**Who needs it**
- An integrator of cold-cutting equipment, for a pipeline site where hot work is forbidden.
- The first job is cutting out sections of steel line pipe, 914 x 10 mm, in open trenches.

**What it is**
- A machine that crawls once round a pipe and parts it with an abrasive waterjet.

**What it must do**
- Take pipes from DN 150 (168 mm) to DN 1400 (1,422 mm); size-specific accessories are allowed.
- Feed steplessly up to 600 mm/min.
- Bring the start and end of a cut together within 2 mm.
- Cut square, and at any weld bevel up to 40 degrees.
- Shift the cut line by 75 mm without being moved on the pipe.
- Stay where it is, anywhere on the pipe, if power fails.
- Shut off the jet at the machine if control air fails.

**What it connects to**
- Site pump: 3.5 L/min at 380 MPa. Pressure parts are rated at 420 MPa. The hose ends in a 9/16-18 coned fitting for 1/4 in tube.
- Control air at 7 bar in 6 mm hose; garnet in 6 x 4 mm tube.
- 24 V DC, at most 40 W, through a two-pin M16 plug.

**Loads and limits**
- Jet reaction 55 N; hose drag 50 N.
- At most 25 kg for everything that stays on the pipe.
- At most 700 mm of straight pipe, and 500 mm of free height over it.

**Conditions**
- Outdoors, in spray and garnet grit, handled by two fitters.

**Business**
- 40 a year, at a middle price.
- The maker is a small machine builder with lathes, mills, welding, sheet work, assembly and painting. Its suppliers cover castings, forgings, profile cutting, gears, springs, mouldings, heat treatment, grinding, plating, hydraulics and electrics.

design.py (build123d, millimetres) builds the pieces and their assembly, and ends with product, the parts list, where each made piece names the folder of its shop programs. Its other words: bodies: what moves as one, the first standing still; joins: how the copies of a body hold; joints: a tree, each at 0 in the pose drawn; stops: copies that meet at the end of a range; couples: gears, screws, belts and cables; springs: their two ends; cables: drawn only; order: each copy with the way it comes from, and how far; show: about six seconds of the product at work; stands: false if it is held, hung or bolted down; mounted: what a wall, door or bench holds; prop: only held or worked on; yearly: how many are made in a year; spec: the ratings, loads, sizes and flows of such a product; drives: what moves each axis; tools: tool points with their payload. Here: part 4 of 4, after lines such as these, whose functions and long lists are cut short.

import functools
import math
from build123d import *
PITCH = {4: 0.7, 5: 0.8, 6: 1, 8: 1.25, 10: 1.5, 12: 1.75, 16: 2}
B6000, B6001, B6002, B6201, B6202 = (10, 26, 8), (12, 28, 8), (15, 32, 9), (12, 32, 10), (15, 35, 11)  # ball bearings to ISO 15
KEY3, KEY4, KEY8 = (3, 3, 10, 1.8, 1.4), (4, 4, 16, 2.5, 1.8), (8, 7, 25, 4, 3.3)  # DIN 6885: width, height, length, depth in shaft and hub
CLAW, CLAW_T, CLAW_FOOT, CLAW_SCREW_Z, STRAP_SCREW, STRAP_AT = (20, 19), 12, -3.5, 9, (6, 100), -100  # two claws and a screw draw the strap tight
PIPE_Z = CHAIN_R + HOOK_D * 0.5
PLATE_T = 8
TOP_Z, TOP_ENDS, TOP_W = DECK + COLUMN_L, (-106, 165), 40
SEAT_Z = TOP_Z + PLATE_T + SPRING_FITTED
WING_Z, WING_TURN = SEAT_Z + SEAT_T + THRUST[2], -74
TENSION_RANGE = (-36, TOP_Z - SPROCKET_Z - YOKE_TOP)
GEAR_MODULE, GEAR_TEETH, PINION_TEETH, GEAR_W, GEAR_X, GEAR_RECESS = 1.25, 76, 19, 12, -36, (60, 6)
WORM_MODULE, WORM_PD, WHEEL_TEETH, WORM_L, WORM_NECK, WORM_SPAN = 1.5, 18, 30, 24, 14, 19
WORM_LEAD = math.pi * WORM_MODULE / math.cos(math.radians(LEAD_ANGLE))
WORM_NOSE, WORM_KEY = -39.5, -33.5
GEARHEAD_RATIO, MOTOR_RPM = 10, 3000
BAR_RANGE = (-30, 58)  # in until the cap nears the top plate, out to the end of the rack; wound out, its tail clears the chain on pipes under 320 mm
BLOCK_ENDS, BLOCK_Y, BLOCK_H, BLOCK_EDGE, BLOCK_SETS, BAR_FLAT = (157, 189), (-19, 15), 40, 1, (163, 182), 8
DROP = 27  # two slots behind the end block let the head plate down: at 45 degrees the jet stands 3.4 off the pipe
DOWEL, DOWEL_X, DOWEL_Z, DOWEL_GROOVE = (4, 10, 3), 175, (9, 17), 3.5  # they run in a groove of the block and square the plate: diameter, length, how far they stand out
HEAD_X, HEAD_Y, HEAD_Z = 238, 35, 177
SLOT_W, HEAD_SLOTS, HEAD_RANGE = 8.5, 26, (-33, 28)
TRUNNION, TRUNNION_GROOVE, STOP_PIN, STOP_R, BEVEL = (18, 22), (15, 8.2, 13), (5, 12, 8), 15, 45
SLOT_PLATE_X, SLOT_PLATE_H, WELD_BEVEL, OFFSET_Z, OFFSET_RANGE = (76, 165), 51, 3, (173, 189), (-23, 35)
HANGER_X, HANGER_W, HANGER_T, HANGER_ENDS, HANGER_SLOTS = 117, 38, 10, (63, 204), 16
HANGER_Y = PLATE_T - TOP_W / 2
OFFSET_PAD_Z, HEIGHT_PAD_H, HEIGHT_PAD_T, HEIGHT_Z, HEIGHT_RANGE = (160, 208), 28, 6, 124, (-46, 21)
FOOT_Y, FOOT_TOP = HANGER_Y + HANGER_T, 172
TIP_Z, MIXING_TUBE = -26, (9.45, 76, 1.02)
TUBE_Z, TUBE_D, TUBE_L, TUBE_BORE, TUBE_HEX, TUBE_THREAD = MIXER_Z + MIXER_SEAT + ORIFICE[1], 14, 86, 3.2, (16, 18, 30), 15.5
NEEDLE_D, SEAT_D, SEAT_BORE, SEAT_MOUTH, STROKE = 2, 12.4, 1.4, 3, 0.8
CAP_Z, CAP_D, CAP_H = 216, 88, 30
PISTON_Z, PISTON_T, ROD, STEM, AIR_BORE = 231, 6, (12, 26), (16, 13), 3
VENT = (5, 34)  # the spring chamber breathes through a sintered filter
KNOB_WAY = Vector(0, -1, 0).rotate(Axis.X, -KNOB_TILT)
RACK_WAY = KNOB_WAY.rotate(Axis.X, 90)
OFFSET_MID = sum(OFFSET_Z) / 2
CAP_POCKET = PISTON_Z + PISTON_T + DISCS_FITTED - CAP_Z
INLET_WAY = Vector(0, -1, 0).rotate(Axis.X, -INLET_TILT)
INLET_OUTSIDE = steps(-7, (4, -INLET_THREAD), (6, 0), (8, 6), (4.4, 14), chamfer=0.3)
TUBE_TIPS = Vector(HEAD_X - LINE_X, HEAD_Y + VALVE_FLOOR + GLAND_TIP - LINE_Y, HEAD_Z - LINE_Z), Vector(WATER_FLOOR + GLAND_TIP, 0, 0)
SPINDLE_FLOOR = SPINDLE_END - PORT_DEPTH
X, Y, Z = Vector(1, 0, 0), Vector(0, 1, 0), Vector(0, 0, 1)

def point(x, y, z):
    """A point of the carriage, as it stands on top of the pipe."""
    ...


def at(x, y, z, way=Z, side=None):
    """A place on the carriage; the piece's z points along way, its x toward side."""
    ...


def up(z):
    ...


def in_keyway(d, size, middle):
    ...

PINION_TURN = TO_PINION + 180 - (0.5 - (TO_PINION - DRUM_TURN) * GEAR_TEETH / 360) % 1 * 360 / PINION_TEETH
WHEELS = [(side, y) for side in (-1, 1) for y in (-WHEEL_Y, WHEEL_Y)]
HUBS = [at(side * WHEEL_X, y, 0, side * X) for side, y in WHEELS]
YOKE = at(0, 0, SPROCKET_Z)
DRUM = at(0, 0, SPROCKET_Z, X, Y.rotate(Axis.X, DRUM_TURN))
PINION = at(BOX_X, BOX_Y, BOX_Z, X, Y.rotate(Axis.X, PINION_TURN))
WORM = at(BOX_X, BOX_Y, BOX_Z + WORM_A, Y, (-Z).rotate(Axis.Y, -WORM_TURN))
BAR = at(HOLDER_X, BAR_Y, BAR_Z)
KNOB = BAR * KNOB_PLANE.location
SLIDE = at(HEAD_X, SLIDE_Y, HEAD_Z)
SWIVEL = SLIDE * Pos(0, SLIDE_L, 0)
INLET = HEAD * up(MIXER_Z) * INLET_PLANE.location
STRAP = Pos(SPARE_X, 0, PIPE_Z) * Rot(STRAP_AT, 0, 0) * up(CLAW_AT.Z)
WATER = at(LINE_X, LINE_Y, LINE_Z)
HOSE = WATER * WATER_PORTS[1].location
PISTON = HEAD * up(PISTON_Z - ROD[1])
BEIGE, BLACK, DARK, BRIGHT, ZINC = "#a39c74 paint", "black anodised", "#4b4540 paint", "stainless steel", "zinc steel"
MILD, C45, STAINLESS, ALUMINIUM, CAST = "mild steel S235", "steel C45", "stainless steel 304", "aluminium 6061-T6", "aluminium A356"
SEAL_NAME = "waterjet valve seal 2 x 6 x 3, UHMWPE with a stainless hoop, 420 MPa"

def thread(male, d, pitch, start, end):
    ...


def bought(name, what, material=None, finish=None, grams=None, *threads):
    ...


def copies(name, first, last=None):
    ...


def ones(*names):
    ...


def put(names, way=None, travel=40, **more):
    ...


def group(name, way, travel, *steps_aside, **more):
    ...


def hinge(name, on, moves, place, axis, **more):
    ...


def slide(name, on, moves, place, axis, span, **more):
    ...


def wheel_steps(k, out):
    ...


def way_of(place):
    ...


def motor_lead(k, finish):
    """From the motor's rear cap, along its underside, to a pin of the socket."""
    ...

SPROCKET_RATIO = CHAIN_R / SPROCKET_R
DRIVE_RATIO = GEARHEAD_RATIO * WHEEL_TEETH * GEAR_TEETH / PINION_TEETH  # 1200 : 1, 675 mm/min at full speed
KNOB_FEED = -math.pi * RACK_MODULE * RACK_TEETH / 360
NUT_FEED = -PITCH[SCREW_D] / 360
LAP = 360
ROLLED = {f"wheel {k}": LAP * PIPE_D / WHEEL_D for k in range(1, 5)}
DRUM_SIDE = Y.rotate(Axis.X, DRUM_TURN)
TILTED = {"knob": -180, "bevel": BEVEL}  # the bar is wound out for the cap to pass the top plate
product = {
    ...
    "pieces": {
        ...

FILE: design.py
        # Needle, seat, seal and back-up ring are the wearing parts, and come as a valve's repair kit.
        **bought("Needle", "waterjet valve needle 2 mm with a 6 x 3 head, hardened stainless 440C, 420 MPa", "stainless steel 420", BRIGHT, 1.7),
        **bought("Valve seat", "waterjet valve seat 12.4 x 4, hardened stainless 17-4 PH, cone and faces lapped, 420 MPa", "stainless steel 17-4 PH", BRIGHT, 3.4),
        **bought("Needle seal", SEAL_NAME, "UHMWPE", "white plastic", 0.06), **bought("Anti-extrusion ring", SEAL_NAME, "stainless steel 17-4 PH", BRIGHT, 0.07),
        **bought("Back-up ring", "waterjet valve back-up ring for a 2 mm needle, aluminium bronze C63020, 420 MPa", "aluminium bronze", "bronze", 7.7),
        **bought("Lift shim", "shim ring 10 x 16 x 0.5, stainless A2, DIN 988", STAINLESS, BRIGHT, 0.5),
        **bought("Disc springs", "stack of 4 disc springs DIN 2093 B, 40 x 20.4 x 1.5, 2620 N, zinc flake", "spring steel", ZINC, 44),
        **bought("Breather", "breather vent M5, sintered bronze filter, 40 micron", "brass", "brass", 2, thread(True, VENT[0], PITCH[VENT[0]], -4, 0)),
        **bought("Orifice", "waterjet orifice, ruby 0.33 mm in a ground mount 12 x 8 of hardened 17-4 PH, 420 MPa", "stainless steel 17-4 PH", BRIGHT, 7),
        **bought("Mixing chamber", "waterjet mixing chamber insert 9.45 x 18.8, tungsten carbide", "tungsten carbide", "grey steel", 15),
        **bought("Mixing tube", "waterjet mixing tube 9.45 x 1.02 x 76, tungsten carbide", "tungsten carbide", "grey steel", 72),
        **bought("Cylinder ring", "ORING 72x2.5"), **bought("Rod ring", "ORING 8.8x2"), **bought("Stem ring", "ORING 12.8x2"), **bought("Grit ring", "ORING 13.6x3"),
        **bought("Dome nut", "DIN1587 M12", finish="chrome"), **bought("Column washer", "ISO7089 M12"), **bought("Axle washer", "ISO7089 M10"),
        **bought("Axle screw", "ISO4762 M10x20", finish=ZINC), **bought("Hub screw", "ISO7380 M6x20", finish=BRIGHT),
        **bought("Countersunk screw", "ISO10642 M6x20"), **bought("Strap screw", "ISO4017 M6x100", finish=ZINC), **bought("Strap nut", "ISO4032 M6"), **bought("Block washer", "ISO7089 M6"),
        **bought("Axle lock screw", "ISO7045 M5x10", finish="brass"), **bought("Guide screw", "ISO7045 M4x8", finish="brass"), **bought("Clip screw", "ISO7045 M5x8", finish=BRIGHT),
        **bought("Housing screw", "ISO4762 M5x40"), **bought("Drive screw", "ISO4762 M5x25"), **bought("Motor screw", "ISO4762 M5x45"),
        **bought("Cover screw", "ISO4762 M4x12"), **bought("Bracket screw", "ISO4762 M4x8"), **bought("Guard screw", "ISO4762 M4x8"),
        **bought("Holder screw", "ISO4762 M5x16", finish=BRIGHT), **bought("Block screw", "ISO4762 M6x16"), **bought("Clamp screw", "ISO4026 M6x10"), **bought("Barrel screw", "ISO4026 M5x8"),
        **bought("Bar screw", "ISO4762 M5x12", finish="blackened steel"), **bought("Arm screw", "ISO4762 M6x16", finish="blackened steel"),
        **bought("Head screw", "ISO4762 M8x22", finish=BRIGHT), **bought("Pad screw", "ISO4762 M8x25", finish="blackened steel"),
        **bought("Knob screw", "ISO4026 M4x6"), **bought("Bevel screw", "ISO4026 M8x16"), **bought("Stop pin", "ISO2338 5x12"), **bought("Dowel", "ISO2338 4x10"),
    },
    "bodies": {
        # The chain lies still on the pipe, and only its bight over the sprocket travels; it goes with the yoke
        "pipe": ones("Pipe", "Guide band", "Spare chain", "Strap screw", "Strap nut") + copies("Band rail", 2) + copies("Strap claw", 2),
        "carriage": ones("Base", "Top plate", "Slot plate", "Tension spring", "Spring seat", "Thrust bearing lower", "Bar holder", "Guide key", "Wing screw", "Pinion bush")
        + [copy for name in ("Stub axle", "Wheel bearing inner", "Hub cap", "Hub screw", "Axle washer", "Axle screw", "Holder screw") for copy in copies(name, 4)]
        + [copy for name in ("Column", "Column washer", "Dome nut", "Guide screw") for copy in copies(name, 2)],
        **{f"wheel {k}": [f"Wheel-{k}", f"Wheel bearing outer-{k}", f"Bore circlip-{k}"] for k in range(1, 5)},
        "wing nut": ones("Wing nut", "Thrust bearing upper"),
        "yoke": ones("Yoke", "Chain", "Tension screw", "Spring pin", "Sprocket axle", "Axle collar", "Countersunk screw", "Axle lock screw", "Bearing spacer", "Worm box", "Pinion housing")
        + ones("Fixed bearing outer", "Pinion bearing outer", "Lip seal", "Wheel shim", "Wheel cover", "Worm shim", "Worm cover", "Motor", "Gearhead")
        + ones("Socket bracket", "Socket shell", "Socket insert", "Socket pins", "Socket nut", "Socket boot") + ["Bore circlip-5"]
        + copies("Slide bush", 4) + copies("Drum bearing inner", 2) + copies("Worm bearing outer", 2) + copies("Housing screw", 3) + copies("Drive screw", 3)
        + copies("Cover screw", 8) + copies("Motor screw", 4) + copies("Bracket screw", 2) + ones("Gear guard") + copies("Guard screw", 2),
        "drum": ones("Drum", "Drum key", "Sprocket", "Spur gear", "Drum circlip") + copies("Drum bearing outer", 2),
        "pinion": ones("Pinion shaft", "Worm wheel", "Wheel key", "Shaft circlip", "Fixed bearing inner", "Pinion bearing inner"),
        "worm": ones("Worm", "Worm key", "Coupling", "Motor shaft") + copies("Worm bearing inner", 2),
        "knob": ones("Rack pinion", "Knob", "Knob screw"),
        "bar": ones("Cross bar", "End block") + copies("Bar screw", 2) + copies("Block screw", 2) + copies("Block washer", 2),
        "head plate": ones("Head plate") + copies("Dowel", 2),
        "head slide": ones("Head pad", "Slide block", "Stop pin") + copies("Head screw", 2),
        "head": ones("Swivel", "Bevel screw", "Lift shim", "Actuator cap", "Air fitting", "Air fitting collar", "Breather", "Disc springs", "Actuator lid", "Valve body", "Back-up ring")
        + ones("Needle seal", "Anti-extrusion ring", "Valve seat", "Nozzle tube", "Orifice", "Mixing body", "Mixing chamber", "Abrasive inlet", "Mixing tube", "Collet", "Grit ring", "Nozzle nut")
        + ones("Clamp screw", "Gland", "Tube collar") + ["Cylinder ring-2"],
        "needle": ones("Piston", "Needle", "Rod ring", "Cylinder ring", "Stem ring"),
        "hanger": ones("Hanger", "Offset pad") + copies("Pad screw", 2),
        "foot": ones("Height pad", "Arm foot", "Link arm", "Hose clip", "Hose clip liner", "Clip screw", "Line guide", "Hose swivel", "Swivel barrel", "Water block", "Water tube")
        + copies("Pad screw", 3, 4) + copies("Arm screw", 2) + copies("Barrel screw", 2) + ["Gland-2", "Tube collar-2"],
        "hose": ones("Hose spindle"),
    },
    # The worm box is packed with grease and its faces take liquid sealant; the tension screw is greased; screws take threadlocker
    "joins": [
        ["Spare chain-1", "Guide band-1", "tie"],  # wound round the band, and drawn tight by the strap screw
        *[[rail, "Guide band-1", "weld"] for rail in copies("Band rail", 2)],  # TIG stitches
        *[[f"Slide bush-{k}", "Yoke-1", "press"] for k in range(1, 5)],
        *[[f"Wheel bearing outer-{k}", f"Wheel-{k}", "press"] for k in range(1, 5)],
        *[[f"Bore circlip-{k}", f"Wheel-{k}", "snap"] for k in range(1, 5)],
        *[[f"Drum bearing outer-{k}", "Drum-1", "press"] for k in (1, 2)],
        ["Bore circlip-5", "Pinion housing-1", "snap"], ["Drum circlip-1", "Drum-1", "snap"], ["Shaft circlip-1", "Pinion shaft-1", "snap"],
        ["Spring pin-1", "Yoke-1", "press"], ["Lip seal-1", "Pinion housing-1", "press"], ["Pinion bush-1", "Bar holder-1", "press"], ["Stop pin-1", "Slide block-1", "press"],
        ["Worm bearing inner-2", "Worm-1", "press"], ["Pinion bearing inner-1", "Pinion shaft-1", "press"],
        *[[dowel, "Head plate-1", "press"] for dowel in copies("Dowel", 2)],
        ["Slot plate-1", "Top plate-1", "weld"], ["Link arm-1", "Arm foot-1", "weld"],  # MAG
        ["Socket boot-1", "Socket shell-1", "glue"],
        ["Collet-1", "Mixing tube-1", "press"],  # the nut's cone squeezes the slit collet onto the tube, and lets go when it is slackened
    ],
    "joints": [
        hinge("orbit", "pipe", "carriage", Pos(0, 0, PIPE_Z), X, range=[-LAP - 10, LAP + 10]),
        *[hinge(f"wheel {k + 1}", "carriage", f"wheel {k + 1}", hub, X) for k, hub in enumerate(HUBS)],
        hinge("wing nut", "carriage", "wing nut", at(0, 0, WING_Z), Z, range=[TENSION_RANGE[1] / NUT_FEED, TENSION_RANGE[0] / NUT_FEED]),
        slide("tension", "carriage", "yoke", YOKE, Z, TENSION_RANGE),
        hinge("sprocket", "yoke", "drum", DRUM, X),
        hinge("pinion", "yoke", "pinion", PINION, X),
        hinge("worm", "yoke", "worm", WORM, Y),
        hinge("knob", "carriage", "knob", KNOB, KNOB_WAY, range=[BAR_RANGE[1] / KNOB_FEED, BAR_RANGE[0] / KNOB_FEED]),
        slide("head offset", "carriage", "bar", BAR, X, BAR_RANGE, holds_by=["Bar holder-1", "Cross bar-1"]),
        # Upright, the tip meets this pipe 3 lower. The rest of the upper slots, and the lower ones, serve a tilted head, whose tip has risen 59 at the full bevel.
        slide("head drop", "bar", "head plate", BAR * Pos(DOWEL_X, BLOCK_Y[1]), Z, [-DROP, 0], holds_by=["End block-1", "Head plate-1"], after=TILTED),
        slide("head height", "head plate", "head slide", SLIDE, Z, HEAD_RANGE, holds_by=["Head pad-1", "Head plate-1"], after=TILTED),
        hinge("bevel", "head slide", "head", SWIVEL, -Y, range=[0, BEVEL], holds_by=["Bevel screw-1", "Slide block-1"]),
        # Air lifts the piston, and the disc springs shut the valve when it is vented.
        slide("valve", "head", "needle", PISTON, Z, [0, STROKE], holds_by="load"),
        slide("line offset", "carriage", "hanger", at(HANGER_X, HANGER_Y, OFFSET_MID), X, OFFSET_RANGE, holds_by=["Offset pad-1", "Slot plate-1"]),
        slide("line height", "hanger", "foot", at(HANGER_X, FOOT_Y, HEIGHT_Z), Z, HEIGHT_RANGE, holds_by=["Height pad-1", "Hanger-1"]),
        hinge("hose swivel", "foot", "hose", HOSE, Y),
    ],
    "stops": [
        {"joint": "tension", "at": TENSION_RANGE[0], "between": ["Pinion housing-1", "Base-1"]},
        {"joint": "tension", "at": TENSION_RANGE[1], "between": ["Yoke-1", "Top plate-1"]},
        *[{"joint": "head offset", "at": end, "between": ["Cross bar-1", "Guide key-1"]} for end in BAR_RANGE],
        *[{"joint": "head height", "at": end, "between": ["Head screw-1", "Head plate-1"]} for end in HEAD_RANGE],
        *[{"joint": "head drop", "at": end, "between": ["Block screw-1", "Head plate-1"]} for end in (-DROP, 0)],
        *[{"joint": "bevel", "at": end, "between": ["Stop pin-1", "Swivel-1"]} for end in (0, BEVEL)],
        {"joint": "valve", "at": 0, "between": ["Needle-1", "Valve seat-1"]},
        {"joint": "valve", "at": STROKE, "between": ["Piston-1", "Actuator cap-1"]},
        *[{"joint": "line offset", "at": end, "between": ["Pad screw-1", "Slot plate-1"]} for end in OFFSET_RANGE],
        *[{"joint": "line height", "at": end, "between": ["Pad screw-3", "Hanger-1"]} for end in HEIGHT_RANGE],
    ],
    "couples": [
        # Power runs from worm to pinion to sprocket, which walks along the chain, and the chain grips the guide band. They are listed from the orbit back
        {"follows": "sprocket", "drive": "orbit", "between": ["Sprocket-1", "Guide band-1"], "belt": "Chain-1"},
        {"follows": "pinion", "drive": "sprocket", "ratio": -GEAR_TEETH / PINION_TEETH, "between": ["Pinion shaft-1", "Spur gear-1"]},
        {"follows": "worm", "drive": "pinion", "ratio": WHEEL_TEETH, "between": ["Worm-1", "Worm wheel-1"]},
        {"follows": "tension", "drive": "wing nut", "ratio": NUT_FEED, "between": ["Tension screw-1", "Wing nut-1"]},
        {"follows": "head offset", "drive": "knob", "ratio": KNOB_FEED, "between": ["Cross bar-1", "Rack pinion-1"]},
    ],
    # The gearing gives 40 N m at the sprocket; it is rated at 20, and the current limit stops it at 35.
    "drives": [{"joint": "orbit", "by": ["Gearhead-1", "Motor shaft-1"], "rated": round(20 * SPROCKET_RATIO), "peak": round(35 * SPROCKET_RATIO), "speed": round(6 * MOTOR_RPM / DRIVE_RATIO / SPROCKET_RATIO, 1), "brake": True}],
    "tools": [{"on": "Mixing tube-1", "at": point(HEAD_X, HEAD_Y, TIP_Z), "payload_kg": 5}],  # the drag of the hoses
    "springs": [
        {"copy": "Disc springs-1", "from": ["head", point(HEAD_X, HEAD_Y, CAP_Z + CAP_POCKET)], "to": ["needle", point(HEAD_X, HEAD_Y, PISTON_Z + PISTON_T)]},
        {"copy": "Tension spring-1", "from": ["carriage", point(0, 0, TOP_Z + PLATE_T)], "to": ["wing nut", point(0, 0, SEAT_Z)]},
        {"copy": "Water tube-1", "from": ["foot", WATER.position + TUBE_TIPS[1]], "to": ["head", WATER.position + TUBE_TIPS[0]]},
    ],
    # Supply: one rail, 24 V DC, 0.8 A on the pipe's flank and limited to 1.6 A, from the PWM speed board in the ground box, which is left out.
    # That box holds the 2 A fuse, the reversing switch and the emergency stop, which cuts the motor and vents the valve's air.
    # Motor: red and black lead to the two pins of the socket. The carriage has no brake coil, encoder, sensor or board.
    # Water at 380 MPa: the supply hose trails the carriage and ends in the swivel on the arm; then elbow, coiled tube and valve.
    # Air at 7 bar: from the clip on the arm, in a slack loop, to the fitting on the cap. Garnet: the pale tube.
    # The supply hose, the air hose and the plug's lead belong to the ground box, and are left out with it.
    "cables": [
        motor_lead(0, "red plastic"),
        motor_lead(1, "black plastic"),
        {"d": 6, "finish": "#e6dcb8 plastic", "through": [["head", (INLET * up(INLET_OUTSIDE[-1][1])).position, INLET_WAY], ["head", point(HEAD_X - 20, 0, 100), Z - X], ["head", point(HEAD_X - 25, 45, 128), Y], ["head", point(HEAD_X + 5, 65, 116), X - 0.8 * Z], ["head", point(HEAD_X + 85, 65, 25), X - 1.6 * Z]]},
    ],
    "order": [
        put("Pipe"),
        # The band is sprung open at its seam, and slips over the pipe's end.
        *group("band", -X, 320, put("Guide band"), put("Band rail-1", -X, 50), put("Band rail-2", X, 60)),
        put("Spare chain", in_place="wound"), put(copies("Strap claw", 2), way_of(STRAP), 15),
        put("Strap screw", -Y.rotate(Axis.X, STRAP_AT), 105), put("Strap nut", Y.rotate(Axis.X, STRAP_AT), 15),
        *group(
            "carriage", Z, 100,
            put("Base"),
            *[step for k, (side, _) in enumerate(WHEELS, 1) for step in wheel_steps(k, side * X)],
            put(copies("Column", 2), Z),
            *group(
                "holder", Z, 20,
                put("Bar holder"), *group("bar", -X, 210, put("Cross bar"), put("Guide key", Z, 10)), put(copies("Guide screw", 2), Z, 15),
                put("Rack pinion", KNOB_WAY, 30), put("Pinion bush", KNOB_WAY), put("Knob", KNOB_WAY, 25), put("Knob screw", -RACK_WAY, 10),
            ),
            put(copies("Holder screw", 4), Z), put("Wing screw", KNOB_WAY, 25),
            *group(
                "yoke", Z, 120,
                put("Yoke"), put(["Slide bush-1", "Slide bush-3"], -Z, 25), put(["Slide bush-2", "Slide bush-4"], Z, 25), put("Tension screw", Z, 25), put("Spring pin", -Y),
                *group(
                    "drum", -Z, 80,
                    put("Drum"), put(["Drum bearing outer-2", "Drum bearing inner-2"], X, 15), put("Bearing spacer", -X, 65), put(["Drum bearing outer-1", "Drum bearing inner-1"], -X, 15),
                    put("Drum key", DRUM_SIDE, 10), put("Sprocket", -X, 45), put("Spur gear", -X, 35), put("Drum circlip", -X, 10),
                ),
                put("Sprocket axle", X, 100), put("Axle collar", -X, 20), put("Countersunk screw", -X, 25), put("Axle lock screw", -Y, 15),
                *group(
                    "drive", -X, 60,
                    put("Worm box"), put(["Worm bearing outer-1", "Worm bearing inner-1"], Y, 65),
                    *group(
                        "pinion", X, 60,
                        put("Pinion housing"), put("Lip seal", X, 10), put("Pinion shaft", X, 95), put(["Pinion bearing outer-1", "Pinion bearing inner-1"], -X, 85), put("Bore circlip-5", -X, 75),
                        put("Wheel key", Y.rotate(Axis.X, PINION_TURN), 5), put("Worm wheel", -X, 35),
                    ),
                    put(copies("Housing screw", 3), X, 50), put(["Fixed bearing outer-1", "Fixed bearing inner-1"], -X, 15), put("Shaft circlip", -X, 10),
                    # The worm is screwed in past the wheel's throat.
                    *group("worm", Y, 75, put("Worm"), put(["Worm bearing outer-2", "Worm bearing inner-2"], Y, 10), lead=WORM_LEAD, at=WORM.position),
                    put("Worm key", path=[way_of(WORM * in_keyway(B6000[0], KEY3, WORM_KEY)) * 2, -30 * Y]), put("Coupling", -Y, 30),
                    put("Worm shim", Y, 10), put("Worm cover", Y, 10), put(copies("Cover screw", 4), Y, 15),
                    put("Wheel shim", -X, 10), put("Wheel cover", -X, 10), put(copies("Cover screw", 5, 8), -X, 15),
                    put(ones("Motor", "Gearhead", "Motor shaft"), -Y, 20), put(copies("Motor screw", 4), -Y, 50),
                    put("Socket bracket", -X, 10), put(copies("Bracket screw", 2), -X, 12), put(ones("Socket shell", "Socket insert", "Socket pins"), -Y, 20), put("Socket nut", Y, 15), put("Socket boot", -Y, 15),
                ),
                put(copies("Drive screw", 3), Y, 30),
                put("Gear guard", Y, 50), put(copies("Guard screw", 2), X, 15),
            ),
            *group("top", Z, 200, put("Top plate"), put("Slot plate", -Z, 10)),
            put(copies("Column washer", 2), Z, 20), put(copies("Dome nut", 2), Z, 20),
            put("Tension spring", Z, 190), put("Spring seat", Z, 145), put(ones("Thrust bearing lower", "Thrust bearing upper"), Z, 140), put("Wing nut", Z, 140),
            put("Hanger", Y, 10), put("Offset pad", -Y, 10), put(copies("Pad screw", 2), -Y, 30),
            *group("arm", Y, 10, put("Arm foot"), put("Link arm", Y, 10), put(ones("Hose clip", "Hose clip liner"), Z, 10), put("Clip screw", Z, 15)),
            put("Height pad", -Y, 10), put(copies("Pad screw", 3, 4), -Y, 30),
            *group(
                "post", X, 40,
                put("End block"), *group("head plate", Y, 10, put("Head plate"), put(copies("Dowel", 2), -Y, 15)), put(copies("Block washer", 2), Y, 10), put(copies("Block screw", 2), Y, 20),
            ),
            put(copies("Bar screw", 2), -Y, 15),
            *group(
                "head", Y, 10,
                put("Valve body"), put("Valve seat", -Z, 20), put("Nozzle tube", -Z, 15), put(ones("Needle seal", "Anti-extrusion ring"), Z, 30), put("Back-up ring", Z, 25), put("Lift shim", Z, 15),
                *group(
                    "actuator", Z, 50,
                    put("Actuator lid"), put("Cylinder ring-2", Z, 10),
                    *group("piston", Z, 65, put("Piston"), put("Rod ring", -Z, 15), put("Cylinder ring", Z, 20), put("Stem ring", Z, 10), put("Needle", X, 12)),
                    put("Disc springs", Z, 15), put("Actuator cap", Z, 35), put(ones("Air fitting", "Air fitting collar"), Z, 10), put("Breather", Z, 10),
                ),
                *group("swivel", -Z, 120, put("Slide block"), put("Stop pin", Y, 10), put("Swivel", Y, 25), put("Bevel screw", -X, 20)), put("Clamp screw", -X, 15),
                *group(
                    "mixer", -Z, 15,
                    put("Mixing body"), put("Mixing chamber", -Z, 45), put("Abrasive inlet", INLET_WAY, 12), put("Orifice", Z, 20),
                    put("Grit ring", -Z, 20), put("Mixing tube", -Z, 25), put("Collet", -Z, 60), put("Nozzle nut", -Z, 70),
                ),
            ),
            put("Head pad", -Y, 10), put(copies("Head screw", 2), -Y, 35),
            # The glands are tightened first and the screws of the arm and its brackets last, so that the tube lies unstrained.
            *group(
                "water line", Y, 110,
                put("Line guide"),
                # The elbow is screwed onto the swivel first: over the guide's foot it has no room to turn.
                *group("elbow", -Y, 130, put(ones("Hose swivel", "Swivel barrel", "Hose spindle")), put("Water block", -Y, 25)),
                put(copies("Barrel screw", 2), -X, 12),
                put(ones("Water tube") + copies("Tube collar", 2) + copies("Gland", 2), X, 20),
            ),
            put(copies("Arm screw", 2), -Z, 20),
        ),
        put("Chain", in_place="wound"),
    ],
    "show": [
        {"move": {**TILTED, "line offset": TILTED["knob"] * KNOB_FEED}, "seconds": 0.6},
        {"move": {"head height": HEAD_RANGE[0], "head drop": -DROP, "line height": HEIGHT_RANGE[0], "wing nut": 360}, "seconds": 0.5},
        {"move": {"head height": 0, "head drop": 0, "line height": 0, "wing nut": 0}, "seconds": 0.5},
        {"move": {"knob": 0, "bevel": 0, "line offset": 0}, "seconds": 0.6},
        {"move": {"valve": STROKE}, "seconds": 0.2},
        {"move": {"orbit": LAP, **ROLLED}, "seconds": 4.4, "steady": True},
        {"move": {"valve": 0}, "seconds": 0.2},
    ],
    "stands": False,
    "mounted": ["Pipe-1"],
    "spec": {
        "grams": 18500,
        "volts": 24, "watts": 40,
        "flows": [{"of": "water", "bar": 3800, "in": (HOSE * up(SPINDLE_FLOOR - 3)).position, "out": point(HEAD_X, HEAD_Y, TUBE_Z + 1), "open": {"valve": STROKE}, "shut": {"valve": 0}, "bore": 0.8}],
        "loads": [{"on": "Mixing tube-1", "newtons": 55, "way": [0, 0, 1]}, {"on": "Water block-1", "newtons": 50}, {"on": "Hose spindle-1", "newtons": 50}, {"joint": "sprocket", "newton_metres": 35}]
        + [{"in": copy, "bar": 4200} for copy in ones("Nozzle tube", "Valve body", "Water block")] + [{"in": "Actuator cap-1", "bar": 8}],
    },
}
